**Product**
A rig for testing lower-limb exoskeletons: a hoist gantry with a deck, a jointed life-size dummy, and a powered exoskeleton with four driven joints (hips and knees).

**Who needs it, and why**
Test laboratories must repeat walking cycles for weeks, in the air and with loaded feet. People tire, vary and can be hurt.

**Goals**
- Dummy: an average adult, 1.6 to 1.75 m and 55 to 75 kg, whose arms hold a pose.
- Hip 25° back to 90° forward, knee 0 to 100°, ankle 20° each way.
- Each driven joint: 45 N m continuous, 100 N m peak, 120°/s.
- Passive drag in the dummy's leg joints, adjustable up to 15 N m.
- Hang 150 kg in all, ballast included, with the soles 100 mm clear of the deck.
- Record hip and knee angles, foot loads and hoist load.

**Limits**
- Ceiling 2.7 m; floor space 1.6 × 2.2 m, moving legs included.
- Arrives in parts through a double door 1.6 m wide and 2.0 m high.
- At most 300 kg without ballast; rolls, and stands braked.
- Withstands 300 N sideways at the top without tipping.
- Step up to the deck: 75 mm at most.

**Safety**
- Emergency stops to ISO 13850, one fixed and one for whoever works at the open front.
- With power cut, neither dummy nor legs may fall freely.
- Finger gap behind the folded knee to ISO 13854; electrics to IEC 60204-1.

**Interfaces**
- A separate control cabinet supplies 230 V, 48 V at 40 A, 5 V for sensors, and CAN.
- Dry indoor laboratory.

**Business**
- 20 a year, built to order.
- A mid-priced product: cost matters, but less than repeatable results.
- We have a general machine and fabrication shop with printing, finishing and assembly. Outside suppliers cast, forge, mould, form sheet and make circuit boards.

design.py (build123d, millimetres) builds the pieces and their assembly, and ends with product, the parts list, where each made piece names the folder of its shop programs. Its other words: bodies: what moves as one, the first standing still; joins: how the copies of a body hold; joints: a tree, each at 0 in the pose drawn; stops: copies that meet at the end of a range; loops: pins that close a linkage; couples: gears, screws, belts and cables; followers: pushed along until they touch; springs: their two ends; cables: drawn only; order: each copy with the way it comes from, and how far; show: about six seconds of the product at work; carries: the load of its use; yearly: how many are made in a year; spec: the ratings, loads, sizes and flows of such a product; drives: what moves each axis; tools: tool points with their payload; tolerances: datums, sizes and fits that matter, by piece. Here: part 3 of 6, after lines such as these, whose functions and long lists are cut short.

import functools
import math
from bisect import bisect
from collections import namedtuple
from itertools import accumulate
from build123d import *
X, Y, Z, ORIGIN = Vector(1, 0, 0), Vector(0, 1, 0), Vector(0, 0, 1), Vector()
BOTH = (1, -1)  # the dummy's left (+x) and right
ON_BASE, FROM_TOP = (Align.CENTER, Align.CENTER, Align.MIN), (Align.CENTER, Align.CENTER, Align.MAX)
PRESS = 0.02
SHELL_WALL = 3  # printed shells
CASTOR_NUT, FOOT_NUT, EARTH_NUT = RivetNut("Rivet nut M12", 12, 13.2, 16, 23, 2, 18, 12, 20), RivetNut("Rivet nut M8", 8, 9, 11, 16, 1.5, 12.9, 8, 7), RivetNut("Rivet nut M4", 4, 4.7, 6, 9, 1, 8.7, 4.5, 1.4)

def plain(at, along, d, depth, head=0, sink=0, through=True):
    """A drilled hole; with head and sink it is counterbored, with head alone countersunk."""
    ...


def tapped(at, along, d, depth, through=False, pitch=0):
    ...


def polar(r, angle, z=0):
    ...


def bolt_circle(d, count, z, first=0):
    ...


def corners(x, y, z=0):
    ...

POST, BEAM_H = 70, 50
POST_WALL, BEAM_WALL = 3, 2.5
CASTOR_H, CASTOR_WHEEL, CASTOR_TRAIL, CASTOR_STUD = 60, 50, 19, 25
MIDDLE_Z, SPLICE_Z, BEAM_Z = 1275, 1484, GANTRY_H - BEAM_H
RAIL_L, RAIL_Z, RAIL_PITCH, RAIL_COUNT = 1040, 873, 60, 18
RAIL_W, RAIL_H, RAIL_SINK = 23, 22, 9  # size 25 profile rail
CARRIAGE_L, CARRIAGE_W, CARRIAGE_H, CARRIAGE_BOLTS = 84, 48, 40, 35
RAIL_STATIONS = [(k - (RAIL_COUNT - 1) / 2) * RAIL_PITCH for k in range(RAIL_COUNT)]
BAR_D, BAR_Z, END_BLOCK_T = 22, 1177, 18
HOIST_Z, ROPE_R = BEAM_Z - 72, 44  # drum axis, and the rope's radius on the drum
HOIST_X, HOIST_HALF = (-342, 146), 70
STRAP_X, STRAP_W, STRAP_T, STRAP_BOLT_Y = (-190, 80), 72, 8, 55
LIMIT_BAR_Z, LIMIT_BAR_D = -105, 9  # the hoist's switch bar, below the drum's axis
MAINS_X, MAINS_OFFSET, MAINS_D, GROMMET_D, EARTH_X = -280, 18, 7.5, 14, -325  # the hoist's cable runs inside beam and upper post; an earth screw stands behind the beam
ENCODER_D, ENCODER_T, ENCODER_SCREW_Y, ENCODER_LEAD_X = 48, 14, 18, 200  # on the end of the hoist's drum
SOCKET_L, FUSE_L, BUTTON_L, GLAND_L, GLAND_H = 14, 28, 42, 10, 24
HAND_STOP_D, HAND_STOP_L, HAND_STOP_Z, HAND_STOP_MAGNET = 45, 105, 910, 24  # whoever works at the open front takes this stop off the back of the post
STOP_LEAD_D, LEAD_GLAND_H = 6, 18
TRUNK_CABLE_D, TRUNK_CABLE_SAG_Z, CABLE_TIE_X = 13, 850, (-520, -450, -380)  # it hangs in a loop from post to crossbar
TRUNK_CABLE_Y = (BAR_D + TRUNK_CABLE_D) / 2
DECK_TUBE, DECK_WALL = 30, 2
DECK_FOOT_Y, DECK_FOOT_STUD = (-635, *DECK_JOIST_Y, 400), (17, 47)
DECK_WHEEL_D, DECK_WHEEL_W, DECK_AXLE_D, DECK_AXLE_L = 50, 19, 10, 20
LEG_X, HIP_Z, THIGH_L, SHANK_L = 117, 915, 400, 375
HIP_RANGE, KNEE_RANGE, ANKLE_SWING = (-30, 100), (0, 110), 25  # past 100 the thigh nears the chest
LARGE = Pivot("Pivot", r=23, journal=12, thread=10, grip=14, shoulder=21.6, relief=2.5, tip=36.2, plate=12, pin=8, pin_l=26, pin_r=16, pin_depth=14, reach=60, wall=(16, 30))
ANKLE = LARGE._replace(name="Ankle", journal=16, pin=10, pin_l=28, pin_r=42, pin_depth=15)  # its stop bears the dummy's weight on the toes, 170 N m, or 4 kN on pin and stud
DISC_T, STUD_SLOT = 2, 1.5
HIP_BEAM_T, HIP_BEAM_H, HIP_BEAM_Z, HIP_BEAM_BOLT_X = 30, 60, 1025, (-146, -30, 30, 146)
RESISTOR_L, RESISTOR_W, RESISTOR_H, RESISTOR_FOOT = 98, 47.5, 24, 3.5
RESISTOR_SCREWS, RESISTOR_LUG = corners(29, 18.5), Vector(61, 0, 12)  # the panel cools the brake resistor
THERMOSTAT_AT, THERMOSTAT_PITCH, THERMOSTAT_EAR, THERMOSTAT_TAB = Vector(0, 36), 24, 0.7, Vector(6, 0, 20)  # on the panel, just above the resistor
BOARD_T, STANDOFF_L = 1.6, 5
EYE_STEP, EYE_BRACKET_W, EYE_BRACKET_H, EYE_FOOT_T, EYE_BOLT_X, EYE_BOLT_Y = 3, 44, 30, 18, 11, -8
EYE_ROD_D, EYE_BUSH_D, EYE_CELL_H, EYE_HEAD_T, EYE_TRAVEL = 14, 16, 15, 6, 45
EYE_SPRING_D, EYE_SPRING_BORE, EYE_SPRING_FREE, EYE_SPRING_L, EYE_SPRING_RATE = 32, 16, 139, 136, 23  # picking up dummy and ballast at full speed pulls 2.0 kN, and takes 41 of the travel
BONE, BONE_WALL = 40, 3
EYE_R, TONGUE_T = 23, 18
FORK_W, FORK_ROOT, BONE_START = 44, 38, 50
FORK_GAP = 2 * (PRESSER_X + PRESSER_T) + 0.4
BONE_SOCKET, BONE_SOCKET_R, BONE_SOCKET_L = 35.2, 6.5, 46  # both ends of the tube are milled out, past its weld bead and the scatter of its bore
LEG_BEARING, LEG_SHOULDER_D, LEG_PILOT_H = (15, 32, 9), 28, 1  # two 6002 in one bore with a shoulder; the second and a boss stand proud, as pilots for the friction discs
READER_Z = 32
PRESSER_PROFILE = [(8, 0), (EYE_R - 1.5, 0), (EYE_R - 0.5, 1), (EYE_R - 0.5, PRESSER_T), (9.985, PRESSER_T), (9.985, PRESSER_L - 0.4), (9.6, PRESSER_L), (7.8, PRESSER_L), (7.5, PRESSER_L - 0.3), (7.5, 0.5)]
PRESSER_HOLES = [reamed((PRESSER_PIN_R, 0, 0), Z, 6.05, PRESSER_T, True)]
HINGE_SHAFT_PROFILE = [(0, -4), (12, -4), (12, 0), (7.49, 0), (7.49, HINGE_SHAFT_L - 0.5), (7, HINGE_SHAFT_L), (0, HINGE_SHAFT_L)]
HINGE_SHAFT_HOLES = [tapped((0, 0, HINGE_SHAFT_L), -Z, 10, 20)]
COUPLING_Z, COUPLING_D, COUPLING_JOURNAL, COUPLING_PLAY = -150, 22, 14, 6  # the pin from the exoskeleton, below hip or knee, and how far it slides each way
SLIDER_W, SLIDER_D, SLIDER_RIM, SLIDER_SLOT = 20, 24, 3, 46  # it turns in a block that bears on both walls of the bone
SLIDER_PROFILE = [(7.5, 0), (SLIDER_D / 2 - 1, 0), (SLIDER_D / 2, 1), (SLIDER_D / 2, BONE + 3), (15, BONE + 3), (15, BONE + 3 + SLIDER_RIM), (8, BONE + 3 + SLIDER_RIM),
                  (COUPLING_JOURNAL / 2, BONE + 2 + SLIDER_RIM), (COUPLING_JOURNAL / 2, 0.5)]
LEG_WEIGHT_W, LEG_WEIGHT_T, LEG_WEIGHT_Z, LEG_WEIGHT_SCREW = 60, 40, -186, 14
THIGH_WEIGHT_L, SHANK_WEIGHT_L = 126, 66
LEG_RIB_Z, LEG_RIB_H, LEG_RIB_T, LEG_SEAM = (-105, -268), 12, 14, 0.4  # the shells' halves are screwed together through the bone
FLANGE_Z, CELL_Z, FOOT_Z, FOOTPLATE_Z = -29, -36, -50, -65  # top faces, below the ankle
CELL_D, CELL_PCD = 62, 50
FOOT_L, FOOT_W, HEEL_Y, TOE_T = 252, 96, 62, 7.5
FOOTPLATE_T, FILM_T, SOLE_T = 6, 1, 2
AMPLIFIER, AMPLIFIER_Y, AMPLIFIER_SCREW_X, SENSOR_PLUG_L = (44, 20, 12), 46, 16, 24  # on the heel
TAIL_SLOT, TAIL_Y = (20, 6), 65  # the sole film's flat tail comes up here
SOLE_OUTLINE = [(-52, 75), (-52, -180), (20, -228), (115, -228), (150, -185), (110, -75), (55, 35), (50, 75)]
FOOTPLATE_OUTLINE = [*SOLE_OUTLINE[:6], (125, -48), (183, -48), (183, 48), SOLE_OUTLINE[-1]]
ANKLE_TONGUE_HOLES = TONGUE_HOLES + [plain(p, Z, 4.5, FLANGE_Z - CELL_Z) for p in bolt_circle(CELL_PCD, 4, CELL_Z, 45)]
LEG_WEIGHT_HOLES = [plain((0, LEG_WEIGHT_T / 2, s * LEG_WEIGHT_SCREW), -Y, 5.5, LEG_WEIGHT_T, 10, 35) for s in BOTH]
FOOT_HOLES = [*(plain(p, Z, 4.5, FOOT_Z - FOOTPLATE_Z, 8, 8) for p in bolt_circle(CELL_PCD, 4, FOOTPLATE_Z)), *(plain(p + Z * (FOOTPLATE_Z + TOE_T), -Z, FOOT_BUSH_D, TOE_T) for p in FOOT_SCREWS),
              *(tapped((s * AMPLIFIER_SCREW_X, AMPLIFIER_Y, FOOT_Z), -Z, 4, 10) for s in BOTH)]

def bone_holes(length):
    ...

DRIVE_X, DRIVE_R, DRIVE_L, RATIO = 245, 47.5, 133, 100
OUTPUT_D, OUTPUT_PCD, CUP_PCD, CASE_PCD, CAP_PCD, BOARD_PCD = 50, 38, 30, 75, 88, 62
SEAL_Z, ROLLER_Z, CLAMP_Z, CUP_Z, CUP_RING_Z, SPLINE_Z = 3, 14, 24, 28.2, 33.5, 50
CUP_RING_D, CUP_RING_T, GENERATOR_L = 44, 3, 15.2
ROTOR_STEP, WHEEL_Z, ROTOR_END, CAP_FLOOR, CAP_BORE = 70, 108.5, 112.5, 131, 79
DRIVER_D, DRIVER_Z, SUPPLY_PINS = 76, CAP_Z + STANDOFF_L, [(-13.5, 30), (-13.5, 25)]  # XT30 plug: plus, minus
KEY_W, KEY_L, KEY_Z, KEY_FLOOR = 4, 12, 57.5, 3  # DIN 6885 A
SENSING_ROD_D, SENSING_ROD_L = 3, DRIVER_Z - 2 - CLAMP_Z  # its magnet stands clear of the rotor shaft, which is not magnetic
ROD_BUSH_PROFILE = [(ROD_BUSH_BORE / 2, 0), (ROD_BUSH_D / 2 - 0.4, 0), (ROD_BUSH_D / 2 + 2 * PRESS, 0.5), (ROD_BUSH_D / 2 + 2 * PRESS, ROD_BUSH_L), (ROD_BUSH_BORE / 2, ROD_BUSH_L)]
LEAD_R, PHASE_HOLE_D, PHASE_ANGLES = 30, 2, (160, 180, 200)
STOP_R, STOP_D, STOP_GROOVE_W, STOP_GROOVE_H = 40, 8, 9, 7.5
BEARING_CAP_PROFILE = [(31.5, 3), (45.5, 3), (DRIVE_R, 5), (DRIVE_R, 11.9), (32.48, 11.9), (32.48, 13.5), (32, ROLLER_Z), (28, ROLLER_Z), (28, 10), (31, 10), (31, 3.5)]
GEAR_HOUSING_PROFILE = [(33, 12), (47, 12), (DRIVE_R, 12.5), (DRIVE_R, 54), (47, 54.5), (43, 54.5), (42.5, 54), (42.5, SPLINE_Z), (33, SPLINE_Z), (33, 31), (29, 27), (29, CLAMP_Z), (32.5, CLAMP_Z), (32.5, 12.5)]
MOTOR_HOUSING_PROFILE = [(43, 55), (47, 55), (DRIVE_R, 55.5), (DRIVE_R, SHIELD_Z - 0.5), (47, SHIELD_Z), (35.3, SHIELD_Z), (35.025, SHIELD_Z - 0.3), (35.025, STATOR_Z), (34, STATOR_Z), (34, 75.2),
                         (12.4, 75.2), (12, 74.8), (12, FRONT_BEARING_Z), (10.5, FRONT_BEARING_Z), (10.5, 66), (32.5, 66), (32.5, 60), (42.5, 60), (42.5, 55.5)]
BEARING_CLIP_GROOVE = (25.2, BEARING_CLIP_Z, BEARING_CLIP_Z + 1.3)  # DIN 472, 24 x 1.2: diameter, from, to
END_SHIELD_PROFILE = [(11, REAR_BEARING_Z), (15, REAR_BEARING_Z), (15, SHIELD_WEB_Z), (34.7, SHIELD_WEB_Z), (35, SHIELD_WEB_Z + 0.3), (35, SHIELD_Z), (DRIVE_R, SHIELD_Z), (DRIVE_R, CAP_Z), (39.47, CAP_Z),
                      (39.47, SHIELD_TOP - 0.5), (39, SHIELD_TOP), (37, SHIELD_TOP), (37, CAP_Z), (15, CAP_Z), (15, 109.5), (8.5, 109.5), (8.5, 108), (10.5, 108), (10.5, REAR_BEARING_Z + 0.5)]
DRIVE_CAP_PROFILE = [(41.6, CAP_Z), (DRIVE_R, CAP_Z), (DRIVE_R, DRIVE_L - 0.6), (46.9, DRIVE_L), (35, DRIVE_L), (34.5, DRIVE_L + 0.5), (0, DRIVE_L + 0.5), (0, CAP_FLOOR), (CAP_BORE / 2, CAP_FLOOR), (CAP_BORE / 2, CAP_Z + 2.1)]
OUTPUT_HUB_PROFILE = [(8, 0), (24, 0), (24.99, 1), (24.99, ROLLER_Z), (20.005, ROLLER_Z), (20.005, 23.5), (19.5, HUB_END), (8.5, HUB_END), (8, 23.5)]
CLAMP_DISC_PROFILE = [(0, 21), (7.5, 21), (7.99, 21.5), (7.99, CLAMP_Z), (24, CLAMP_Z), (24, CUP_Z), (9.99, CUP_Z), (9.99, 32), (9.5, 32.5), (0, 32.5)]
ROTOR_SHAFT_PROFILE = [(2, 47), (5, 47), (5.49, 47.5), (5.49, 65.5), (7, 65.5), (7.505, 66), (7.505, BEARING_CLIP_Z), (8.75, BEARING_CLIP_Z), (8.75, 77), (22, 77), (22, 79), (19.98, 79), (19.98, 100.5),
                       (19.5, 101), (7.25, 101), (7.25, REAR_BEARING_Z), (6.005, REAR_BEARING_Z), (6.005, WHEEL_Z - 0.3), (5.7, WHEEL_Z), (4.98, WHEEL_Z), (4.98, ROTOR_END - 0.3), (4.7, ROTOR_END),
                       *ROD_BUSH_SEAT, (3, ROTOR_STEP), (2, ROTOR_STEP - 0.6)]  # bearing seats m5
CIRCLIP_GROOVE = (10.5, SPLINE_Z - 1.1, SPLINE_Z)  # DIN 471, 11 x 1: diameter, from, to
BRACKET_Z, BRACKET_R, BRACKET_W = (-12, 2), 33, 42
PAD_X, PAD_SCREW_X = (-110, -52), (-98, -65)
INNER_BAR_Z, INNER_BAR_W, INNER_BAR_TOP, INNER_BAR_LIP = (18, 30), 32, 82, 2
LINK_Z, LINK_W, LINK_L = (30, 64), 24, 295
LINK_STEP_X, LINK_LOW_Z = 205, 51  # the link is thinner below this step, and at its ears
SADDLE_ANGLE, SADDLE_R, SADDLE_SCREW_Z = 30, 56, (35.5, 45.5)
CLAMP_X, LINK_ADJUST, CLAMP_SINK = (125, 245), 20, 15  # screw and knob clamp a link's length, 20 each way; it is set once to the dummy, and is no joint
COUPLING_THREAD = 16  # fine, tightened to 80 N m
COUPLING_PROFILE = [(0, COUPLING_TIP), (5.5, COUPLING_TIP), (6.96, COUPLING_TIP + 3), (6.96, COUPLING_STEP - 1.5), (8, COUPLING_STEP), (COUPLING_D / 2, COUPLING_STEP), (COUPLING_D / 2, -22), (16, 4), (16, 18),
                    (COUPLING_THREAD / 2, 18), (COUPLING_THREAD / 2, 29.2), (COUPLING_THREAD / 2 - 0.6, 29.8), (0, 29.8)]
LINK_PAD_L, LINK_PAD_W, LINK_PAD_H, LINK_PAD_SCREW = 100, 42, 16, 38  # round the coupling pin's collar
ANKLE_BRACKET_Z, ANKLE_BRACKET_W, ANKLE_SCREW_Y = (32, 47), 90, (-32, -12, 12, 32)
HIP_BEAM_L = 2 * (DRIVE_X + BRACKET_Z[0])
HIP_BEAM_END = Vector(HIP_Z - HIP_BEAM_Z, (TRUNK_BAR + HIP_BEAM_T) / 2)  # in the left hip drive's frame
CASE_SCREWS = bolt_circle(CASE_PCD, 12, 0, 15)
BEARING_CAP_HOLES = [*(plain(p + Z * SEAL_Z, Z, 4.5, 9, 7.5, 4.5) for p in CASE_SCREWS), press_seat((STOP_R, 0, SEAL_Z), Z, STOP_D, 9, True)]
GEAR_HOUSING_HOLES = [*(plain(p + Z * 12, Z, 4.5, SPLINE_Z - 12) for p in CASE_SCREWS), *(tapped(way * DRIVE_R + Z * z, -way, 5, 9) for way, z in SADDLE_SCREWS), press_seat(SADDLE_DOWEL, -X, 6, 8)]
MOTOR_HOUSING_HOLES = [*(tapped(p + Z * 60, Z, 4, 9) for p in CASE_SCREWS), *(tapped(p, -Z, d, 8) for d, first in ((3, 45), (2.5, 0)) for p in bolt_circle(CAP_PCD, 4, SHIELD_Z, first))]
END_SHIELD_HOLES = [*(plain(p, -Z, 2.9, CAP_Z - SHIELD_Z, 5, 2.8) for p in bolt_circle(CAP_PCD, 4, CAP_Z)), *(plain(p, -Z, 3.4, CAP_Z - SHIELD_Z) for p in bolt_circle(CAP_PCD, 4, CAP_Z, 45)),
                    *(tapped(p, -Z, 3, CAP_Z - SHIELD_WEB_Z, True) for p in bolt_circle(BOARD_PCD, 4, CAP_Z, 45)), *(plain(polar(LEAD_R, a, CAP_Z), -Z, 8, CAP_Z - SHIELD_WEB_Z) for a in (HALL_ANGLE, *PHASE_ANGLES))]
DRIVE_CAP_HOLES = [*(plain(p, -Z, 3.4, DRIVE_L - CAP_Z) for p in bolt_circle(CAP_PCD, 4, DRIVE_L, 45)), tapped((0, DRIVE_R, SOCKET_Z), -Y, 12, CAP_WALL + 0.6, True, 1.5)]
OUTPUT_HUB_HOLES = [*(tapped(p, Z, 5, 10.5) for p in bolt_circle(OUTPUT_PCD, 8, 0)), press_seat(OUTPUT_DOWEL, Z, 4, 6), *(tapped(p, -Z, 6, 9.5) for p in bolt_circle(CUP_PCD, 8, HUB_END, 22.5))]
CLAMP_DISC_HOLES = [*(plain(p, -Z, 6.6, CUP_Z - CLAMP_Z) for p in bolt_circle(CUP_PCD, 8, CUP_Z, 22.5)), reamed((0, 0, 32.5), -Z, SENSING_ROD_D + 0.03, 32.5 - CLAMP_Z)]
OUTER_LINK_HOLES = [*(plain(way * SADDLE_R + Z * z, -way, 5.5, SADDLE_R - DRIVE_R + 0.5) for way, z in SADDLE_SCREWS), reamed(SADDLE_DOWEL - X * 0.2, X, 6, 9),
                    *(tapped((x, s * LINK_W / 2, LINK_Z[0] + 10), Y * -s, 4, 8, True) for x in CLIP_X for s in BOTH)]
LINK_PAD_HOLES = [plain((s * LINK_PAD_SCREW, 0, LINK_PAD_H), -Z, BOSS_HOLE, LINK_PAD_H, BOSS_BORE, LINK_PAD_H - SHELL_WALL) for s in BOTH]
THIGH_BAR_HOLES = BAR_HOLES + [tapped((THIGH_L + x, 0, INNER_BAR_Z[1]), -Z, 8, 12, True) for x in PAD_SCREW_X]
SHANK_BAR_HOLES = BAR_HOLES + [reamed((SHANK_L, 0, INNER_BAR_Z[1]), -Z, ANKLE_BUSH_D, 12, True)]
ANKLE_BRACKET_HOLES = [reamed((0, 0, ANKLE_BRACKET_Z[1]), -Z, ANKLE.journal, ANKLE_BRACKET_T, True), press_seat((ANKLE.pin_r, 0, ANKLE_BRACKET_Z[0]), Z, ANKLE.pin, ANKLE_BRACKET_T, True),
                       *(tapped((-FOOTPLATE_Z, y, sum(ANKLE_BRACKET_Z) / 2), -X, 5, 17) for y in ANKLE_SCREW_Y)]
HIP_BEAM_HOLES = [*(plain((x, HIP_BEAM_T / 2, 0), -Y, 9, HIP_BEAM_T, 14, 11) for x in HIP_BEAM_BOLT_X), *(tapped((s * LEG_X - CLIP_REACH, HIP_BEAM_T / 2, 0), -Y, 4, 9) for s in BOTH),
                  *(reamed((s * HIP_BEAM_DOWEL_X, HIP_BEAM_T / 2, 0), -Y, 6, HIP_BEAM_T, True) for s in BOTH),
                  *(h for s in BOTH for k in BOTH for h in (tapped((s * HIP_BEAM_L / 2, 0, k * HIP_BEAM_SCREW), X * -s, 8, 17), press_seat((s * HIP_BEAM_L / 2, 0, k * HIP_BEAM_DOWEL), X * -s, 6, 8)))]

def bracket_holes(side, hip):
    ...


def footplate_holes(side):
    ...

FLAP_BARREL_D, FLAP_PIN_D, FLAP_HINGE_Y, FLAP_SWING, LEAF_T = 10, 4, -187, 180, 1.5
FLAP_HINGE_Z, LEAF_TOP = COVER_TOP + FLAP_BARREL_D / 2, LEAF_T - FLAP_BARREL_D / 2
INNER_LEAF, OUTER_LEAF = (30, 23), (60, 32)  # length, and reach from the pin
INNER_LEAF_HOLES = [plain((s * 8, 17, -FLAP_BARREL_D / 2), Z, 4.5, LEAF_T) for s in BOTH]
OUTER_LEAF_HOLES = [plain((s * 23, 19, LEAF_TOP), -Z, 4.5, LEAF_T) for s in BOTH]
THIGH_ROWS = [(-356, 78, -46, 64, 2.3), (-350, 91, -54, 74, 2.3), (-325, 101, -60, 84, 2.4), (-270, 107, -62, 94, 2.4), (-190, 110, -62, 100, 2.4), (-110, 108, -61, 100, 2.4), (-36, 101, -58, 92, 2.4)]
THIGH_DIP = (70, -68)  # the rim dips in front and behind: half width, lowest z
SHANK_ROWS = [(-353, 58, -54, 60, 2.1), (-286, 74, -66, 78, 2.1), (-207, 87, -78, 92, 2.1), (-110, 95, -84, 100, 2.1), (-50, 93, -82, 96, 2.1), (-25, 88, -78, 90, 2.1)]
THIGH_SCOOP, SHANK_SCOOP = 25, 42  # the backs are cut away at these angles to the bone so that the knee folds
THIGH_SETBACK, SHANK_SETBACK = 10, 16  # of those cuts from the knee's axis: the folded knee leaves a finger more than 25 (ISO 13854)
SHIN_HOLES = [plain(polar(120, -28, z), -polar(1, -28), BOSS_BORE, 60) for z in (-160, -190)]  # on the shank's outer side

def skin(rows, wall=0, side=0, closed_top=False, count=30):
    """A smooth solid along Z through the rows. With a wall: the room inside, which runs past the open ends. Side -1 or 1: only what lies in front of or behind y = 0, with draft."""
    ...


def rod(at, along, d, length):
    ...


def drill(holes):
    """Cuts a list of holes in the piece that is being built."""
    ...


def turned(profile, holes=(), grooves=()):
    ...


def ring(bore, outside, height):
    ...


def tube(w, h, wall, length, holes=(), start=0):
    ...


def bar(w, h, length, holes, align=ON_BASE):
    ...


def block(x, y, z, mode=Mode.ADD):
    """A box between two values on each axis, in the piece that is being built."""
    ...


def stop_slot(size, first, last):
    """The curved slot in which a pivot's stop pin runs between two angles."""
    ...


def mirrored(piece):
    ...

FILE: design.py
def make_ankle_tongue():
    with BuildPart() as part:
        with BuildSketch(Plane.YZ):
            Circle(EYE_R)
            Rectangle(2 * EYE_R, -CELL_Z, align=(Align.CENTER, Align.MAX))
        extrude(amount=TONGUE_T / 2, both=True)
        block((-EYE_R, EYE_R), (-EYE_R, EYE_R), (CELL_Z, FLANGE_Z))
        add(rod(ORIGIN, -X, LEG_BEARING[1], TONGUE_T / 2 + LEG_PILOT_H))
        drill(ANKLE_TONGUE_HOLES)
    return part.part


def bone(length):
    with BuildPart() as part:
        add(tube(BONE, BONE, BONE_WALL, length - 2 * BONE_START, bone_holes(length), BONE_START - length))
        with BuildSketch(Plane.YZ):
            with Locations((0, COUPLING_Z)):
                SlotOverall(SLIDER_SLOT, SLIDER_W, rotation=90)  # the coupling pin's block slides here if the axes are out of line
        extrude(amount=BONE, both=True, mode=Mode.SUBTRACT)
        with BuildSketch(Plane.XY.offset(-BONE_START - BONE_SOCKET_L), Plane.XY.offset(BONE_START - length)):
            RectangleRounded(BONE_SOCKET, BONE_SOCKET, BONE_SOCKET_R)
        extrude(amount=BONE_SOCKET_L, mode=Mode.SUBTRACT)
    return part.part


def make_thigh_bone():
    return bone(THIGH_L)


def make_shank_bone():
    return bone(SHANK_L)


def make_thigh_weight():
    return bar(LEG_WEIGHT_W, LEG_WEIGHT_T, THIGH_WEIGHT_L, LEG_WEIGHT_HOLES, Align.CENTER)


def make_shank_weight():
    return bar(LEG_WEIGHT_W, LEG_WEIGHT_T, SHANK_WEIGHT_L, LEG_WEIGHT_HOLES, Align.CENTER)


def with_flats(shaft, across, low, high):
    with BuildPart() as part:
        add(shaft)
        for s in BOTH:
            block((-across, across), (s * across / 2, s * across), (low, high), Mode.SUBTRACT)
    return part.part


HINGE_FLATS, COUPLING_FLATS, SLIDER_FLATS = (19, -4, 0), (30, -22, 18), (SLIDER_W - 0.1, 0, BONE + 3)  # across, from, to
COUPLING_RELIEF = (COUPLING_THREAD - 1.4, 18, 19.8)


def make_hinge_shaft():
    return with_flats(turned(HINGE_SHAFT_PROFILE, HINGE_SHAFT_HOLES), *HINGE_FLATS)


def make_hinge_friction_disc():
    return ring(LEG_BEARING[1] + 0.3, 2 * EYE_R - 1, DISC_T)


def make_hinge_pressure_plate():
    return turned(PRESSER_PROFILE, PRESSER_HOLES)


def make_slide_block():
    return with_flats(turned(SLIDER_PROFILE), *SLIDER_FLATS)


def make_foot():
    with BuildPart() as part:
        with BuildSketch(Plane.XY.offset(FOOTPLATE_Z)):
            with Locations((0, HEEL_Y - FOOT_L / 2)):
                RectangleRounded(FOOT_W, FOOT_L, 36)
        extrude(amount=FOOT_Z - FOOTPLATE_Z)
        block((-FOOT_W, FOOT_W), (-FOOT_L, -HEEL_Y), (FOOTPLATE_Z + TOE_T, FOOT_Z), Mode.SUBTRACT)
        drill(FOOT_HOLES)
    return part.part


def thigh_trim():
    """What is cut from the thigh's sleeve: the dip in its rim, and the scoop behind the knee."""
    top = THIGH_ROWS[-1][0]
    with BuildPart() as trim:
        with BuildSketch(Plane.XZ.offset(-150)) as dip:
            Polygon((-2 * THIGH_DIP[0], 2 * top - THIGH_DIP[1]), (0, THIGH_DIP[1]), (2 * THIGH_DIP[0], 2 * top - THIGH_DIP[1]), align=None)
            fillet(dip.vertices().sort_by(Axis.Y)[0], 60)
        extrude(amount=300)
        with BuildSketch(Plane.YZ.offset(-150)):
            with Locations((0, THIGH_SETBACK / math.sin(math.radians(THIGH_SCOOP)) - THIGH_L)):
                Polygon((0, 0), (300, 0), polar(300, 90 - THIGH_SCOOP), align=None)
        extrude(amount=300)
    return trim.part


def shank_trim():
    with BuildPart() as trim:
        with BuildSketch(Plane.YZ.offset(-150)):
            with Locations((0, -SHANK_SETBACK / math.sin(math.radians(SHANK_SCOOP)))):
                Polygon((0, 0), polar(400, SHANK_SCOOP - 90), (300, 0), align=None)
        extrude(amount=300)
    return trim.part


def rib_holes(side):
    """Seats for the screws in the back half's ribs, and for heat-set inserts in the front half's."""
    if side > 0:
        return [plain((0, BONE / 2 + 100, z), -Y, 4.5, 100, 8, 100 - SHELL_WALL) for z in LEG_RIB_Z]
    return [plain((0, -BONE / 2, z), -Y, 5, 9, through=False) for z in LEG_RIB_Z]


def leg_shell(rows, trim, side, holes=()):
    """The front (-1) or back half of the left leg's sleeve, with two ribs that lie across the bone."""
    with BuildPart() as ribs:
        for z in LEG_RIB_Z:
            block((-150, 150), (side * BONE / 2, side * (BONE / 2 + LEG_RIB_T)), (z - LEG_RIB_H / 2, z + LEG_RIB_H / 2))
    with BuildPart() as shell:
        add(skin(rows, count=24))
        add(skin(rows, SHELL_WALL, count=24) - ribs.part, mode=Mode.SUBTRACT)
        block((-150, 150), (side * LEG_SEAM / 2, side * 150), (-THIGH_L, 0), Mode.INTERSECT)
        add(trim, mode=Mode.SUBTRACT)
        drill([plain((150, 0, COUPLING_Z), -X, COUPLING_D + 2 * COUPLING_PLAY + 2, 150), *rib_holes(side), *holes])
    return shell.part


@functools.cache
def make_left_thigh_front_shell():
    return leg_shell(THIGH_ROWS, thigh_trim(), -1)


def make_right_thigh_front_shell():
    return mirrored(make_left_thigh_front_shell())


@functools.cache
def make_left_thigh_back_shell():
    return leg_shell(THIGH_ROWS, thigh_trim(), 1)


def make_right_thigh_back_shell():
    return mirrored(make_left_thigh_back_shell())


@functools.cache
def make_left_shank_front_shell():
    return leg_shell(SHANK_ROWS, shank_trim(), -1, SHIN_HOLES)


def make_right_shank_front_shell():
    return mirrored(make_left_shank_front_shell())


@functools.cache
def make_left_shank_back_shell():
    return leg_shell(SHANK_ROWS, shank_trim(), 1)


def make_right_shank_back_shell():
    return mirrored(make_left_shank_back_shell())


# ---- Exoskeleton


def make_bearing_cap():
    return turned(BEARING_CAP_PROFILE, BEARING_CAP_HOLES)


def make_gear_housing():
    return turned(GEAR_HOUSING_PROFILE, GEAR_HOUSING_HOLES)


def make_motor_housing():
    d, low, high = BEARING_CLIP_GROOVE
    with BuildPart() as part:
        add(turned(MOTOR_HOUSING_PROFILE, MOTOR_HOUSING_HOLES))
        add(rod(Z * low, Z, d, high - low), mode=Mode.SUBTRACT)
    return part.part


def make_end_shield():
    return turned(END_SHIELD_PROFILE, END_SHIELD_HOLES)


def make_drive_cap():
    return turned(DRIVE_CAP_PROFILE, DRIVE_CAP_HOLES)


def make_output_hub():
    return turned(OUTPUT_HUB_PROFILE, OUTPUT_HUB_HOLES)


def make_clamp_disc():
    return turned(CLAMP_DISC_PROFILE, CLAMP_DISC_HOLES)


def make_cup_ring():
    with BuildPart() as part:
        with BuildSketch():
            Circle(CUP_RING_D / 2)
            Circle(8, mode=Mode.SUBTRACT)
            with PolarLocations(CUP_PCD / 2, 8, 22.5):
                Circle(6.6 / 2, mode=Mode.SUBTRACT)
        extrude(amount=CUP_RING_T)
    return part.part


def make_rotor_shaft():
    with BuildPart() as part:
        add(turned(ROTOR_SHAFT_PROFILE, grooves=[CIRCLIP_GROOVE]))
        with BuildSketch(Plane.XZ.offset(-KEY_FLOOR)):
            with Locations((0, KEY_Z)):
                SlotOverall(KEY_L, KEY_W, rotation=90)
        extrude(amount=-KEY_W, mode=Mode.SUBTRACT)
    return part.part


def make_rod_bush():
    return turned(ROD_BUSH_PROFILE)


def make_sensing_rod():
    with BuildPart() as part:
        Cylinder(SENSING_ROD_D / 2, SENSING_ROD_L, align=ON_BASE)
    return part.part


def make_driver_board():
    with BuildPart() as part:
        with BuildSketch():
            Circle(DRIVER_D / 2)
            with PolarLocations(BOARD_PCD / 2, 4, 45):
                Circle(1.6, mode=Mode.SUBTRACT)
            with Locations(*(polar(LEAD_R, a) for a in PHASE_ANGLES)):
                Circle(PHASE_HOLE_D / 2, mode=Mode.SUBTRACT)
        extrude(amount=BOARD_T)
    return part.part


def bracket_plate(side, travel, arm):
    """The disc on a drive's output, with its arm and a lobe that covers the stop pin. The pin meets the ends of a blind groove a degree past the range."""
    arc = lambda r, past: Edge.make_three_point_arc(*(polar(r, side * a) for a in (travel[0] - past, sum(travel) / 2, travel[1] + past)[::side]))
    with BuildPart() as part:
        with BuildSketch(Plane.XY.offset(BRACKET_Z[0])) as outline:
            Circle(BRACKET_R)
            SlotArc(arc(BRACKET_R, 7), 2 * (DRIVE_R - BRACKET_R))
            Polygon(*[(x, side * y) for x, y in arm][::side], align=None)
            fillet([v for v in outline.vertices() if abs(math.hypot(v.X, v.Y) - DRIVE_R) > 0.01], 4.5)
        extrude(amount=BRACKET_Z[1] - BRACKET_Z[0])
        with BuildSketch(Plane.XY.offset(BRACKET_Z[1])):
            SlotArc(arc(STOP_R, 0.3), STOP_GROOVE_W)
        extrude(amount=-STOP_GROOVE_H, mode=Mode.SUBTRACT)
        Cylinder(OUTPUT_D / 2, BRACKET_Z[1], align=ON_BASE, mode=Mode.SUBTRACT)  # pilot for the output hub, H7
    return part.part


def hip_bracket(side):
    x, y = HIP_BEAM_END.X, HIP_BEAM_END.Y
    arm = [(0, -22), (0, 22), (x + 36, y + 16), (x - 31, y + 16), (x - 31, y - 16), (x + 16, y - 16)]
    with BuildPart() as part:
        add(bracket_plate(side, (-HIP_RANGE[1], -HIP_RANGE[0]), arm))
        drill(bracket_holes(side, True))
    return part.part


def knee_bracket(side):
    half = BRACKET_W / 2
    with BuildPart() as part:
        add(bracket_plate(side, KNEE_RANGE, [(0, -half), (0, half), (PAD_X[0], half), (PAD_X[0], -half)]))
        with BuildSketch(Plane.XY.offset(BRACKET_Z[1])):
            with Locations((sum(PAD_X) / 2, 0)):
                RectangleRounded(PAD_X[1] - PAD_X[0], BRACKET_W, 4.5)
        extrude(amount=INNER_BAR_Z[0] + 3 - BRACKET_Z[1])
        block(PAD_X, (-INNER_BAR_W / 2 - 0.05, INNER_BAR_W / 2 + 0.05), INNER_BAR_Z, Mode.SUBTRACT)
        drill(bracket_holes(side, False))
    return part.part


def make_left_hip_bracket():
    return hip_bracket(1)


def make_right_hip_bracket():
    return hip_bracket(-1)


def make_left_knee_bracket():
    return knee_bracket(1)


def make_right_knee_bracket():
    return knee_bracket(-1)


def make_hip_beam():
    return bar(HIP_BEAM_L, HIP_BEAM_T, HIP_BEAM_H, HIP_BEAM_HOLES, Align.CENTER)


def make_outer_link():
    half, turn = LINK_W / 2, math.radians(SADDLE_ANGLE)
    ear = [Vector(r, 8).rotate(Axis.Z, SADDLE_ANGLE) for r in (DRIVE_R - 6, SADDLE_R)] + [Vector((SADDLE_R - half * math.sin(turn)) / math.cos(turn), half), Vector(LINK_L, half)]
    with BuildPart() as part:
        with BuildSketch(Plane.XY.offset(LINK_Z[0])) as outline:
            Polygon(*((p.X, -p.Y) for p in ear), *((p.X, p.Y) for p in ear[::-1]), align=None)
            fillet([v for v in outline.vertices() if abs(abs(v.Y) - half) < 0.01], 8.5)
            Circle(DRIVE_R, mode=Mode.SUBTRACT)  # saddle on the gear housing
        extrude(amount=LINK_Z[1] - LINK_Z[0])
        for x in ((0, INNER_BAR_TOP), (LINK_STEP_X, LINK_L)):
            block(x, (-50, 50), (LINK_LOW_Z, LINK_Z[1]), Mode.SUBTRACT)
        with BuildSketch(Plane.XY.offset(LINK_Z[1])):
            with Locations(*((x, 0) for x in CLAMP_X)):
                SlotCenterToCenter(2 * LINK_ADJUST, 8.6)
        extrude(amount=LINK_Z[0] - LINK_Z[1], mode=Mode.SUBTRACT)
        with BuildSketch(Plane.XY.offset(LINK_Z[1])):
            with Locations((CLAMP_X[0], 0)):
                SlotCenterToCenter(2 * LINK_ADJUST, 17)
        extrude(amount=-CLAMP_SINK, mode=Mode.SUBTRACT)
        drill(OUTER_LINK_HOLES)
    return part.part


def inner_bar(outline, holes):
    """A flat bar with two lips between which the outer link slides."""
    with BuildPart() as part:
        extrude(Plane.XY.offset(INNER_BAR_Z[0]) * outline, INNER_BAR_Z[1] - INNER_BAR_Z[0])
        for s in BOTH:
            block((INNER_BAR_TOP, LINK_L), (s * (LINK_W / 2 + 0.1), s * INNER_BAR_W / 2), (INNER_BAR_Z[1], INNER_BAR_Z[1] + INNER_BAR_LIP))
        drill(holes)
    return part.part


def make_thigh_bar():
    with BuildSketch() as outline:
        with Locations((INNER_BAR_TOP, 0)):
            Rectangle(THIGH_L + PAD_X[1] - INNER_BAR_TOP, INNER_BAR_W, align=(Align.MIN, Align.CENTER))
    return inner_bar(outline.sketch, THIGH_BAR_HOLES)

def make_shank_bar():
    half, reach, spread = INNER_BAR_W / 2, ANKLE.pin_r + 12, ANKLE_SWING + 19
    slot = stop_slot(ANKLE, -ANKLE_SWING, ANKLE_SWING)
    with BuildSketch() as outline:
        Circle(reach)  # the quadrant below the ankle carries the stop slot
        Polygon((0, 0), polar(2 * reach, -spread), polar(2 * reach, spread), align=None, mode=Mode.INTERSECT)
        fillet([v for v in outline.vertices() if abs(v.Y) > half], 6)
        Circle(LARGE.r)
        Rectangle(SHANK_L - INNER_BAR_TOP, INNER_BAR_W, align=(Align.MAX, Align.CENTER))
        fillet([v for v in outline.vertices() if abs(math.hypot(v.X, v.Y) - LARGE.r) < 0.01], 12)
        add(slot, mode=Mode.SUBTRACT)
    return inner_bar(Pos(SHANK_L, 0) * outline.sketch, SHANK_BAR_HOLES)


def make_coupling_pin():
    return with_flats(turned(COUPLING_PROFILE, grooves=[COUPLING_RELIEF]), *COUPLING_FLATS)


def make_link_pad():
    half = LINK_PAD_L / 2
    with BuildPart() as part:
        with BuildSketch(Plane.XZ):
            with BuildLine():
                Polyline((-half, SHELL_WALL), (-half, 0), (half, 0), (half, SHELL_WALL))
                ThreePointArc((half, SHELL_WALL), (0, LINK_PAD_H), (-half, SHELL_WALL))
            make_face()
        extrude(amount=LINK_PAD_W, both=True)
        with BuildSketch():
            RectangleRounded(LINK_PAD_L, LINK_PAD_W, 16)
            Circle(16.5, mode=Mode.SUBTRACT)
        extrude(amount=2 * LINK_PAD_H, mode=Mode.INTERSECT)
        drill(LINK_PAD_HOLES)
    return part.part


def make_ankle_bracket():
    half, base = ANKLE_BRACKET_W / 2, -FOOTPLATE_Z
    flank = [polar(LARGE.r + 4, 107), Vector(base - 6, half), Vector(base, half)]
    with BuildPart() as part:
        with BuildSketch(Plane.XY.offset(ANKLE_BRACKET_Z[0])):
            with BuildLine():
                Polyline(*flank, *((p.X, -p.Y) for p in flank[::-1]))
                ThreePointArc((flank[0].X, -flank[0].Y), (-flank[0].length, 0), flank[0])
            make_face()
        extrude(amount=ANKLE_BRACKET_Z[1] - ANKLE_BRACKET_Z[0])
        drill(ANKLE_BRACKET_HOLES)
    return part.part


def foot_blank(points, side, thickness, holes=()):
    with BuildPart() as part:
        with BuildSketch() as outline:
            Polygon(*[(side * x, y) for x, y in points][::side], align=None)
            fillet(outline.vertices(), 14)
        extrude(amount=thickness)
        drill(holes)
    return part.part


def footplate(side):
    with BuildPart() as part:
        add(foot_blank(FOOTPLATE_OUTLINE, side, FOOTPLATE_T, footplate_holes(side)))
        with BuildSketch():
            with Locations((0, TAIL_Y)):
                SlotOverall(*TAIL_SLOT)
        extrude(amount=FOOTPLATE_T, mode=Mode.SUBTRACT)
    return part.part


def make_left_footplate():
    return footplate(1)


def make_right_footplate():
    return footplate(-1)


def make_sole():
    return foot_blank(SOLE_OUTLINE, 1, SOLE_T)




def screw(standard, d, length):
    with BuildPart() as part:
        Cylinder(d / 2, length, align=FROM_TOP)
        if standard == "ISO4762":
            top = d
            Cylinder({2.5: 4.5, 3: 5.5, 4: 7, 5: 8.5, 6: 10, 8: 13, 10: 16}[d] / 2, top, align=ON_BASE)
        elif standard == "ISO7380":
            top, r = 0.55 * d, {3: 5.7, 4: 7.6, 5: 9.5, 8: 14, 10: 17.5}[d] / 2
            with BuildSketch(Plane.XZ):
                with BuildLine():
                    Polyline((0.4 * r, top), (0, top), (0, 0), (r, 0), (r, 0.15 * top))
                    RadiusArc((r, 0.15 * top), (0.4 * r, top), -r)
                make_face()
            revolve(axis=Axis.Z)
        else:
            top = 0
            Cone(d / 2, 1.12 * d, 0.62 * d, align=FROM_TOP)
        with BuildSketch(Plane.XY.offset(top)):
            RegularPolygon(d * (0.46 if standard == "ISO4762" else 0.33), 6)
        extrude(amount=-0.4 * d, mode=Mode.SUBTRACT)
    return part.part


def hexagon(flats, height, bore=0, collar=0):
    with BuildPart() as part:
        with BuildSketch():
            RegularPolygon(flats / 2, 6, major_radius=False)
        extrude(amount=height)
        if collar:
            Cylinder(0.44 * flats, collar, align=ON_BASE)
        if bore:
            Hole(bore / 2)
    return part.part


def standoff(d, flats, length, stud_l, socket_l):
    with BuildPart() as part:
        add(hexagon(flats, length))
        Cylinder(d / 2, stud_l, align=FROM_TOP)
        drill([plain((0, 0, length), -Z, d, socket_l)])
    return part.part


def dowel(d, length):
    r, c = d / 2, d / 10
    return turned([(0, 0), (r - c, 0), (r, c), (r, length - c), (r - c, length), (0, length)])


def disc_spring(outside, bore, thickness, fitted):
    return turned([(outside / 2, 0), (outside / 2, thickness), (bore / 2, fitted), (bore / 2, fitted - thickness)])


def raceway(bore, outside, width, play):
    """Where a ball bearing's two rings meet; the row of balls is drawn as a ridge on the outer one."""
    r, deep, half = bore / 2 + 0.16 * (outside - bore) + play, 0.09 * (outside - bore), width / 5 - play
    return [(r, 0), (r, width / 2 - half), (r - deep, width / 2 - half), (r - deep, width / 2 + half), (r, width / 2 + half), (r, width)]


def inner_ring(bore, outside, width):
    return turned([(bore / 2, width), (bore / 2, 0), *raceway(bore, outside, width, 0)])


def outer_ring(bore, outside, width):
    return turned([(outside / 2, 0), (outside / 2, width), *raceway(bore, outside, width, 0.04)[::-1]])


def rivet_nut(nut):
    # The collar that its neck folds to behind the wall is left out
    body, head, neck, foot = nut.hole / 2, nut.head / 2, nut.neck / 2, nut.thread - nut.behind
    rim = [(head, nut.proud), (head, 0), (body, 0)] if nut.proud else [(head, 0), (body, body - head)]
    return turned([(neck, nut.proud), *rim, (body, -nut.behind), (nut.d / 2, -nut.behind), (nut.d / 2, foot), (neck, foot)][::-1])


def make_castor_hood():
    with BuildPart() as part:
        Cylinder(CASTOR_NUT.d / 2, CASTOR_STUD, align=ON_BASE)
        Cylinder(15, 4, align=FROM_TOP)
        Cylinder(7, 42, align=FROM_TOP)
        with BuildSketch(Plane.XZ):
            with Locations((CASTOR_TRAIL, CASTOR_WHEEL / 2 - CASTOR_H)):
                Circle(CASTOR_WHEEL / 2 + 4)
                Circle(CASTOR_WHEEL / 2 + 1.5, mode=Mode.SUBTRACT)
                Polygon((0, 0), polar(80, 50), polar(80, 120), polar(80, 185), align=None, mode=Mode.INTERSECT)
        extrude(amount=24, both=True)
        with Locations(Location((CASTOR_TRAIL, 0, CASTOR_WHEEL / 2 - CASTOR_H), (90, 0, 0))):
            Cylinder(20, 13)
            Cylinder(4, 46)
        block((0, CASTOR_TRAIL + 30), (-6, 6), (-20, -15))  # brake pedal
    return part.part


def make_castor_wheel():
    r = CASTOR_WHEEL / 2
    return turned([(4, 0), (r - 1, 0), (r, 1), (r, 14.5), (r - 2, 16.5), (r - 6, 16.5), (r - 7, 14), (4, 14)])


def end_plug(w, h, wall):
    with BuildPart() as part:
        with BuildSketch():
            RectangleRounded(w, h, 2 * wall)
        extrude(amount=3)
        add(tube(w - 2 * wall, h - 2 * wall, 2, 12, start=-12))  # its ribs are drawn as the tube presses them flat
    return part.part


def make_tube_plug():
    return end_plug(POST, BEAM_H, BEAM_WALL)


def make_deck_plug():
    return end_plug(DECK_TUBE, DECK_TUBE, DECK_WALL)


def make_deck_foot():
    low, high = DECK_FOOT_STUD
    return turned([(0, 0), (18, 0), (18, 7), (8, 12), (7, low), (4, low), (4, high), (0, high)])


def make_deck_wheel():
    return ring(DECK_AXLE_D, DECK_WHEEL_D, DECK_WHEEL_W)


def make_deck_wheel_screw():
    r, end = DECK_AXLE_D / 2, DECK_AXLE_L
    return turned([(0, -13), (4, -13), (4, 0), (r, 0), (r, end), (8, end), (8, end + 7), (0, end + 7)])


def rail_section(play):
    w, waist, h = RAIL_W / 2 + play, 8.3 + play, RAIL_H
    half = [(w, -play), (w, 0.45 * h), (waist, 0.58 * h), (waist, 0.68 * h), (w, 0.8 * h), (w, h - 1 + play), (w - 1, h + play)]
    with BuildSketch(Plane.YZ) as section:
        Polygon(*half, *((-y, z) for y, z in half[::-1]), align=None)
    return section.sketch


def make_profile_rail():
    with BuildPart() as part:
        extrude(rail_section(0), RAIL_L / 2, both=True)
        drill([plain((x, 0, RAIL_H), -Z, 7, RAIL_H, 11, RAIL_SINK) for x in RAIL_STATIONS])
    return part.part


CARRIAGE_HOLES = [tapped(p, -Z, 6, 8, True) for p in corners(CARRIAGE_BOLTS / 2, CARRIAGE_BOLTS / 2, CARRIAGE_H)]


def make_rail_carriage():
    with BuildPart() as part:
        block((-29, 29), (-CARRIAGE_W / 2, CARRIAGE_W / 2), (5.5, CARRIAGE_H))
        block((-CARRIAGE_L / 2, CARRIAGE_L / 2), (-23, 23), (5.5, CARRIAGE_H - 2))
        extrude(rail_section(0.05), CARRIAGE_L, both=True, mode=Mode.SUBTRACT)
        drill(CARRIAGE_HOLES)
    return part.part


HOIST_TOP = BEAM_Z - HOIST_Z
HOIST_HOLES = [tapped((x, s * STRAP_BOLT_Y, HOIST_TOP), -Z, 8, 10, True) for x in STRAP_X for s in BOTH]
ENCODER_SEATS = [tapped((HOIST_X[1], s * ENCODER_SCREW_Y, 0), -X, 4, 8, True) for s in BOTH]


def hoist_cover():
    left, right = HOIST_X
    with BuildPart() as part:
        with BuildSketch(Plane.XZ) as side:
            Polygon((left, 26), (-110, -14), (right, -14), (right, HOIST_TOP), (left, HOIST_TOP), align=None)
            fillet(side.vertices().filter_by_position(Axis.Y, -20, 30).filter_by_position(Axis.X, left - 1, 0), 14)
        extrude(amount=HOIST_HALF, both=True)
        block((left + 3, right - 3), (3 - HOIST_HALF, HOIST_HALF - 3), (-20, HOIST_TOP - 3), Mode.SUBTRACT)
        add(rod((right - 8, 0, 0), X, 132, 8))  # the drum's outer bearing plate
        add([rod(h.at, h.along, 16, h.depth) for h in HOIST_HOLES])
        drill([*HOIST_HOLES, *ENCODER_SEATS, plain((right - 8, 0, 0), X, 20.1, 8)])
    return part.part


def hoist_motor():
    with BuildPart() as part:
        with BuildSketch():  # fan cowl, motor, gearbox
            Polygon((-302, 0), (-36, 0), (-36, 50), (-44, 58), (-96, 58), (-100, 49), (-236, 49), (-236, 56), (-256, 56), (-262, 45), (-294, 43), (-302, 34), align=None)
        revolve(axis=Axis.X)
        with BuildSketch(Plane.YZ.offset(-232)):
            with PolarLocations(51, 20, 9):
                Rectangle(9, 3)  # cooling fins
        extrude(amount=128)
        block((-90, -50), (-30, 30), (40, HOIST_TOP - 3))
        for (x0, x1), half, (z0, z1) in (((-180, -76), 50, (-102, -30)), ((-186, -62), 58, (-140, -100))):  # terminal box and its lid
            with BuildSketch(Plane.XY.offset(z0)):
                with Locations(((x0 + x1) / 2, 0)):
                    RectangleRounded(x1 - x0, 2 * half, 6)
            extrude(amount=z1 - z0)
        drill([plain((-36, 0, 0), -X, 20.1, 20)])
    return part.part


def make_hoist_drum():
    wound, end = ROPE_R - 2, HOIST_X[1] - 8.2
    with BuildPart() as part:
        with BuildSketch():
            Polygon((-55, 0), (end + 6, 0), (end + 6, 10), (end, 10), (end, 60), (end - 5, 60), (end - 5, wound), (-14, wound), (-14, 57), (-20, 57), (-20, 30), (-35.8, 30), (-35.8, 10), (-55, 10), align=None)
        revolve(axis=Axis.X)
    return part.part


def hoist_limit_bar():
    with BuildPart() as part:
        with BuildLine(Plane.XY.offset(LIMIT_BAR_Z)) as path:
            FilletPolyline((-62, -53), (184, -53), (184, -5), (-62, -5), radius=14)
        with BuildSketch(Plane(path.wire() @ 0, z_dir=X)):
            Circle(LIMIT_BAR_D / 2)
        sweep(path=path.wire())
    return part.part


def make_hoist_body():
    with BuildPart() as part:
        add([hoist_cover(), hoist_motor(), hoist_limit_bar()])
    return part.part


def make_hoist_strap():
    with BuildPart() as part:
        with BuildSketch(Plane.YZ) as section:
            Rectangle(POST + 2 * STRAP_T, BEAM_H + STRAP_T + 3, align=(Align.CENTER, Align.MIN))
            fillet(section.vertices().group_by(Axis.Y)[-1], 8)
            Rectangle(2 * HOIST_HALF - 4, STRAP_T, align=(Align.CENTER, Align.MIN))
            Rectangle(POST + 0.4, BEAM_H, align=(Align.CENTER, Align.MIN), mode=Mode.SUBTRACT)
        extrude(amount=STRAP_W / 2, both=True)
        drill([plain((0, s * STRAP_BOLT_Y, 0), Z, 9, STRAP_T) for s in BOTH])
    return part.part


def make_hoist_encoder():
    return turned([(0, 0), (ENCODER_D / 2, 0), (ENCODER_D / 2, ENCODER_T), (0, ENCODER_T)], [plain((s * ENCODER_SCREW_Y, 0, 0), Z, 4.5, ENCODER_T) for s in BOTH])


def make_drum_magnet():
    return turned([(0, 0), (5, 0), (5, 1.5), (0, 1.5)])


def make_lifting_eye():
    with BuildPart() as part:
        Cylinder(5, 17, align=FROM_TOP)
        Cone(12.5, 9, 8, align=ON_BASE)
        with Locations(Location((0, 0, 22.5), (90, 0, 0))):
            Torus(17.5, 5)
    return part.part


def make_sling_spring():
    return ring(EYE_SPRING_BORE, EYE_SPRING_D - 1, EYE_SPRING_L)


def make_sling_load_cell():
    return ring(EYE_ROD_D + 0.2, EYE_SPRING_D, EYE_CELL_H)


def make_sling_bush():
    return ring(EYE_ROD_D, EYE_BUSH_D + 2 * PRESS, EYE_BRACKET_H / 2)


def hinge_leaf(length, reach, holes):
    with BuildPart() as part:
        add(rod(X * -length / 2, X, FLAP_BARREL_D, length))
        block((-length / 2, length / 2), (0, reach), (-FLAP_BARREL_D / 2, LEAF_TOP))
        drill(holes)
    return part.part


def make_flap_hinge_inner_leaf():
    with BuildPart() as part:
        add(hinge_leaf(*INNER_LEAF, INNER_LEAF_HOLES))
        add(rod(X * -OUTER_LEAF[0] / 2, X, FLAP_PIN_D, OUTER_LEAF[0]))
    return part.part


def make_flap_hinge_outer_leaf():
    half = INNER_LEAF[0] / 2 + 0.1
    with BuildPart() as part:
        add(hinge_leaf(*OUTER_LEAF, [*OUTER_LEAF_HOLES, plain(X * -OUTER_LEAF[0] / 2, X, FLAP_PIN_D + 0.1, OUTER_LEAF[0])]))
        block((-half, half), (-FLAP_BARREL_D, INNER_LEAF[1] + 1), (-FLAP_BARREL_D, FLAP_BARREL_D), Mode.SUBTRACT)
    return part.part


def make_grommet():
    bore, groove = MAINS_D / 2, GROMMET_D / 2
    return turned([(bore, -BEAM_WALL - 2), (groove + 2, -BEAM_WALL - 2), (groove + 2, -BEAM_WALL), (groove, -BEAM_WALL), (groove, 0), (groove + 2, 0), (groove + 2, 2), (bore + 1.5, 2), (bore + 1, 8), (bore, 8)])


def make_earth_terminal():
    with BuildPart() as part:
        add(ring(4.3, 8, 1))
        block((3, 15), (-2, 2), (0, 1))
        block((8, 15), (-2, 2), (1, 4))
    return part.part


def make_sole_pressure_sensor():
    return foot_blank(SOLE_OUTLINE, 1, FILM_T)


def make_cap_o_ring():
    with BuildPart() as part:
        Torus((CAP_BORE + 1.5) / 2, 1.5 / 2)
    return part.part


def panel_socket(d=20):
    r = d / 2
    return turned([(0, -SOCKET_L), (r, -SOCKET_L), (r, 0), (r + 2.5, 0), (r + 2.5, 2), (r, 2), (r, 10), (r - 1.5, 10), (r - 1.5, 2), (0, 2)])


def gland(d, flats, height, cable_d):
    bore, r, dome = cable_d / 2, d / 2, flats / 2 - 0.5
    with BuildPart() as part:
        add(turned([(bore, -GLAND_L), (r, -GLAND_L), (r, 0), (dome, 0), (dome, height - 4), (bore + 1.5, height), (bore, height)]))
        add(hexagon(flats, 5, d))
    return part.part


def make_cable_gland():
    return gland(20, 24, GLAND_H, TRUNK_CABLE_D)


def make_lead_gland():
    return gland(12, 15, LEAD_GLAND_H, STOP_LEAD_D)


def make_cable_tie():
    """A band round the crossbar and the cable that lies along it."""
    lean = math.degrees(math.acos((BAR_D - TRUNK_CABLE_D) / 2 / TRUNK_CABLE_Y))
    with BuildPart() as part:
        with BuildSketch():
            for grow, mode in ((1.2, Mode.ADD), (0, Mode.SUBTRACT)):
                big, small = [polar(BAR_D / 2 + grow, a) for a in (lean, 180, -lean)], [polar(TRUNK_CABLE_D / 2 + grow, a) + X * TRUNK_CABLE_Y for a in (-lean, 0, lean)]
                with BuildLine():
                    ThreePointArc(*big)
                    Line(big[-1], small[0])
                    ThreePointArc(*small)
                    Line(small[-1], big[0])
                make_face(mode=mode)
        extrude(amount=4.8)
    return part.part


def make_brake_resistor():
    ends = (-RESISTOR_L / 2, RESISTOR_L / 2)
    with BuildPart() as part:
        block(ends, (-13, 13), (0, -RESISTOR_H))
        block(ends, (-RESISTOR_W / 2, RESISTOR_W / 2), (0, -RESISTOR_FOOT))
        add(rod(-RESISTOR_LUG, X, 3, 2 * RESISTOR_LUG.X))
        drill([plain(p, -Z, 4.4, RESISTOR_FOOT) for p in RESISTOR_SCREWS])
    return part.part


def make_thermostat():
    with BuildPart() as part:
        with BuildSketch():
            SlotCenterToCenter(THERMOSTAT_PITCH, 8)
            with GridLocations(THERMOSTAT_PITCH, 1, 2, 1):
                Circle(3.4 / 2, mode=Mode.SUBTRACT)
        extrude(amount=-THERMOSTAT_EAR)
        Cylinder(8.5, 2, align=FROM_TOP)
        Cylinder(7.5, 11, align=FROM_TOP)
        with GridLocations(2 * THERMOSTAT_TAB.X, 1, 2, 1):
            Box(0.8, 6.3, THERMOSTAT_TAB.Z, align=FROM_TOP)
    return part.part


def make_foot_amplifier():
    return bar(*AMPLIFIER, [plain((0, 0, AMPLIFIER[2]), -Z, 7, 6), *(plain((s * AMPLIFIER_SCREW_X, 0, 0), Z, 4.5, AMPLIFIER[2]) for s in BOTH)])


def make_sensor_plug():
    return turned([(0, -6), (3.5, -6), (3.5, 0), (5, 0), (5, 14), (2.5, SENSOR_PLUG_L), (0, SENSOR_PLUG_L)])


def make_fuse_holder():
    return turned([(0, -FUSE_L), (5, -FUSE_L), (5, -10), (6, -10), (6, 0), (7.5, 0), (7.5, 2), (6, 2), (6, 9), (0, 9)])


MUSHROOM = [(14.5, 0), (14.5, 8), (10, 8), (10, 17), (20, 17), (20, 24), (14, 28), (0, 29)]


def make_emergency_stop_button():
    return turned([(0, -BUTTON_L), (10.5, -BUTTON_L), (10.5, -14), (11, -14), (11, 0), *MUSHROOM])


def make_hand_stop_case():
    r = HAND_STOP_D / 2
    with BuildPart() as part:
        add(turned([(0, 0), (5, 0), (7, 15), (r - 3, 20), (r, 30), (r, HAND_STOP_L - 2), (r - 2, HAND_STOP_L), (0, HAND_STOP_L)]))
        add(rod(Z * (HAND_STOP_L - 35), -Y, 25, HAND_STOP_MAGNET))
    return part.part


def make_hand_stop_head():
    return turned([(0, 0), *MUSHROOM])


CELL_HOLES = [*(tapped(p, -Z, 4, 7, True) for p in bolt_circle(CELL_PCD, 4, CELL_Z, 45)), *(tapped(p, Z, 4, 7, True) for p in bolt_circle(CELL_PCD, 4, FOOT_Z))]


def make_ankle_load_cell():
    return turned([(0, FOOT_Z), (CELL_D / 2, FOOT_Z), (CELL_D / 2, CELL_Z), (0, CELL_Z)], CELL_HOLES)


READER_HOLES = [tapped((FORK_GAP / 2, 0, READER_Z), -X, 4, 10, True)]


def make_joint_encoder_reader():
    with BuildPart() as part:
        block((2 - FORK_GAP / 2, FORK_GAP / 2), (-6.5, 6.5), (EYE_R + 1.8, FORK_ROOT))
        drill(READER_HOLES)
    return part.part


def make_joint_encoder_scale():
    with BuildPart() as part:
        with BuildSketch(Plane.YZ):
            SlotArc(Edge.make_three_point_arc(*(polar(EYE_R + 0.6, 90 + a) for a in (-116, 0, 116))), 1.2)
        extrude(amount=5, both=True)
    return part.part


def make_output_seal():
    return turned([(25, 0), (31, 0), (31, 7), (29.5, 7), (29.5, 2), (26.5, 2), (27, 6), (25, 6), (25, 5), (25.6, 3), (25, 1)])


def make_crossed_roller_bearing_outer_ring():
    return turned([(26.25, 0), (32, 0), (32.5, 0.5), (32.5, 9.5), (32, 10), (26.25, 10), (26.25, 7.7), (28.95, 5), (26.25, 2.3)])


def make_crossed_roller_bearing_inner_ring():
    return turned([(20.5, 0), (25.75, 0), (25.75, 2.3), (26.2, 2.3), (28.9, 5), (26.2, 7.7), (25.75, 7.7), (25.75, 10), (20.5, 10), (20, 9.5), (20, 0.5)])


def make_circular_spline():
    return turned([(31.8, 0), (42, 0), (42.5, 0.5), (42.5, 9.5), (42, 10), (31.8, 10)], [plain(p, Z, 4.5, 10) for p in CASE_SCREWS])


def make_flexspline():
    low, boss = CUP_Z - SPLINE_Z, CUP_RING_Z - SPLINE_Z
    return turned([(10, low), (20, low), (20, low + 0.4), (28.5, low + 0.4), (31.2, low + 3), (31.2, -1), (31.5, 0), (31.5, 10), (30.4, 10), (30.4, low + 3.4), (28.1, low + 1.1), (20, low + 1.1), (20, boss), (10, boss)],
                  [plain(p, Z, 6.6, boss - low) for p in bolt_circle(CUP_PCD, 8, low, 22.5)])


def make_wave_generator():
    with BuildPart() as part:
        add(turned([(5.5, 0), (30.2, 0), (30.2, 9.7), (27.8, 9.7), (27.8, 7), (24.3, 7), (24.3, 9.7), (12.5, 9.7), (12.5, GENERATOR_L), (5.5, GENERATOR_L)]))
        block((-KEY_W / 2, KEY_W / 2), (0, 7.3), (0, GENERATOR_L), Mode.SUBTRACT)
    return part.part


def make_rotor_key():
    with BuildPart() as part:
        with BuildSketch():
            SlotOverall(KEY_L, KEY_W)
        extrude(amount=KEY_W)
    return part.part
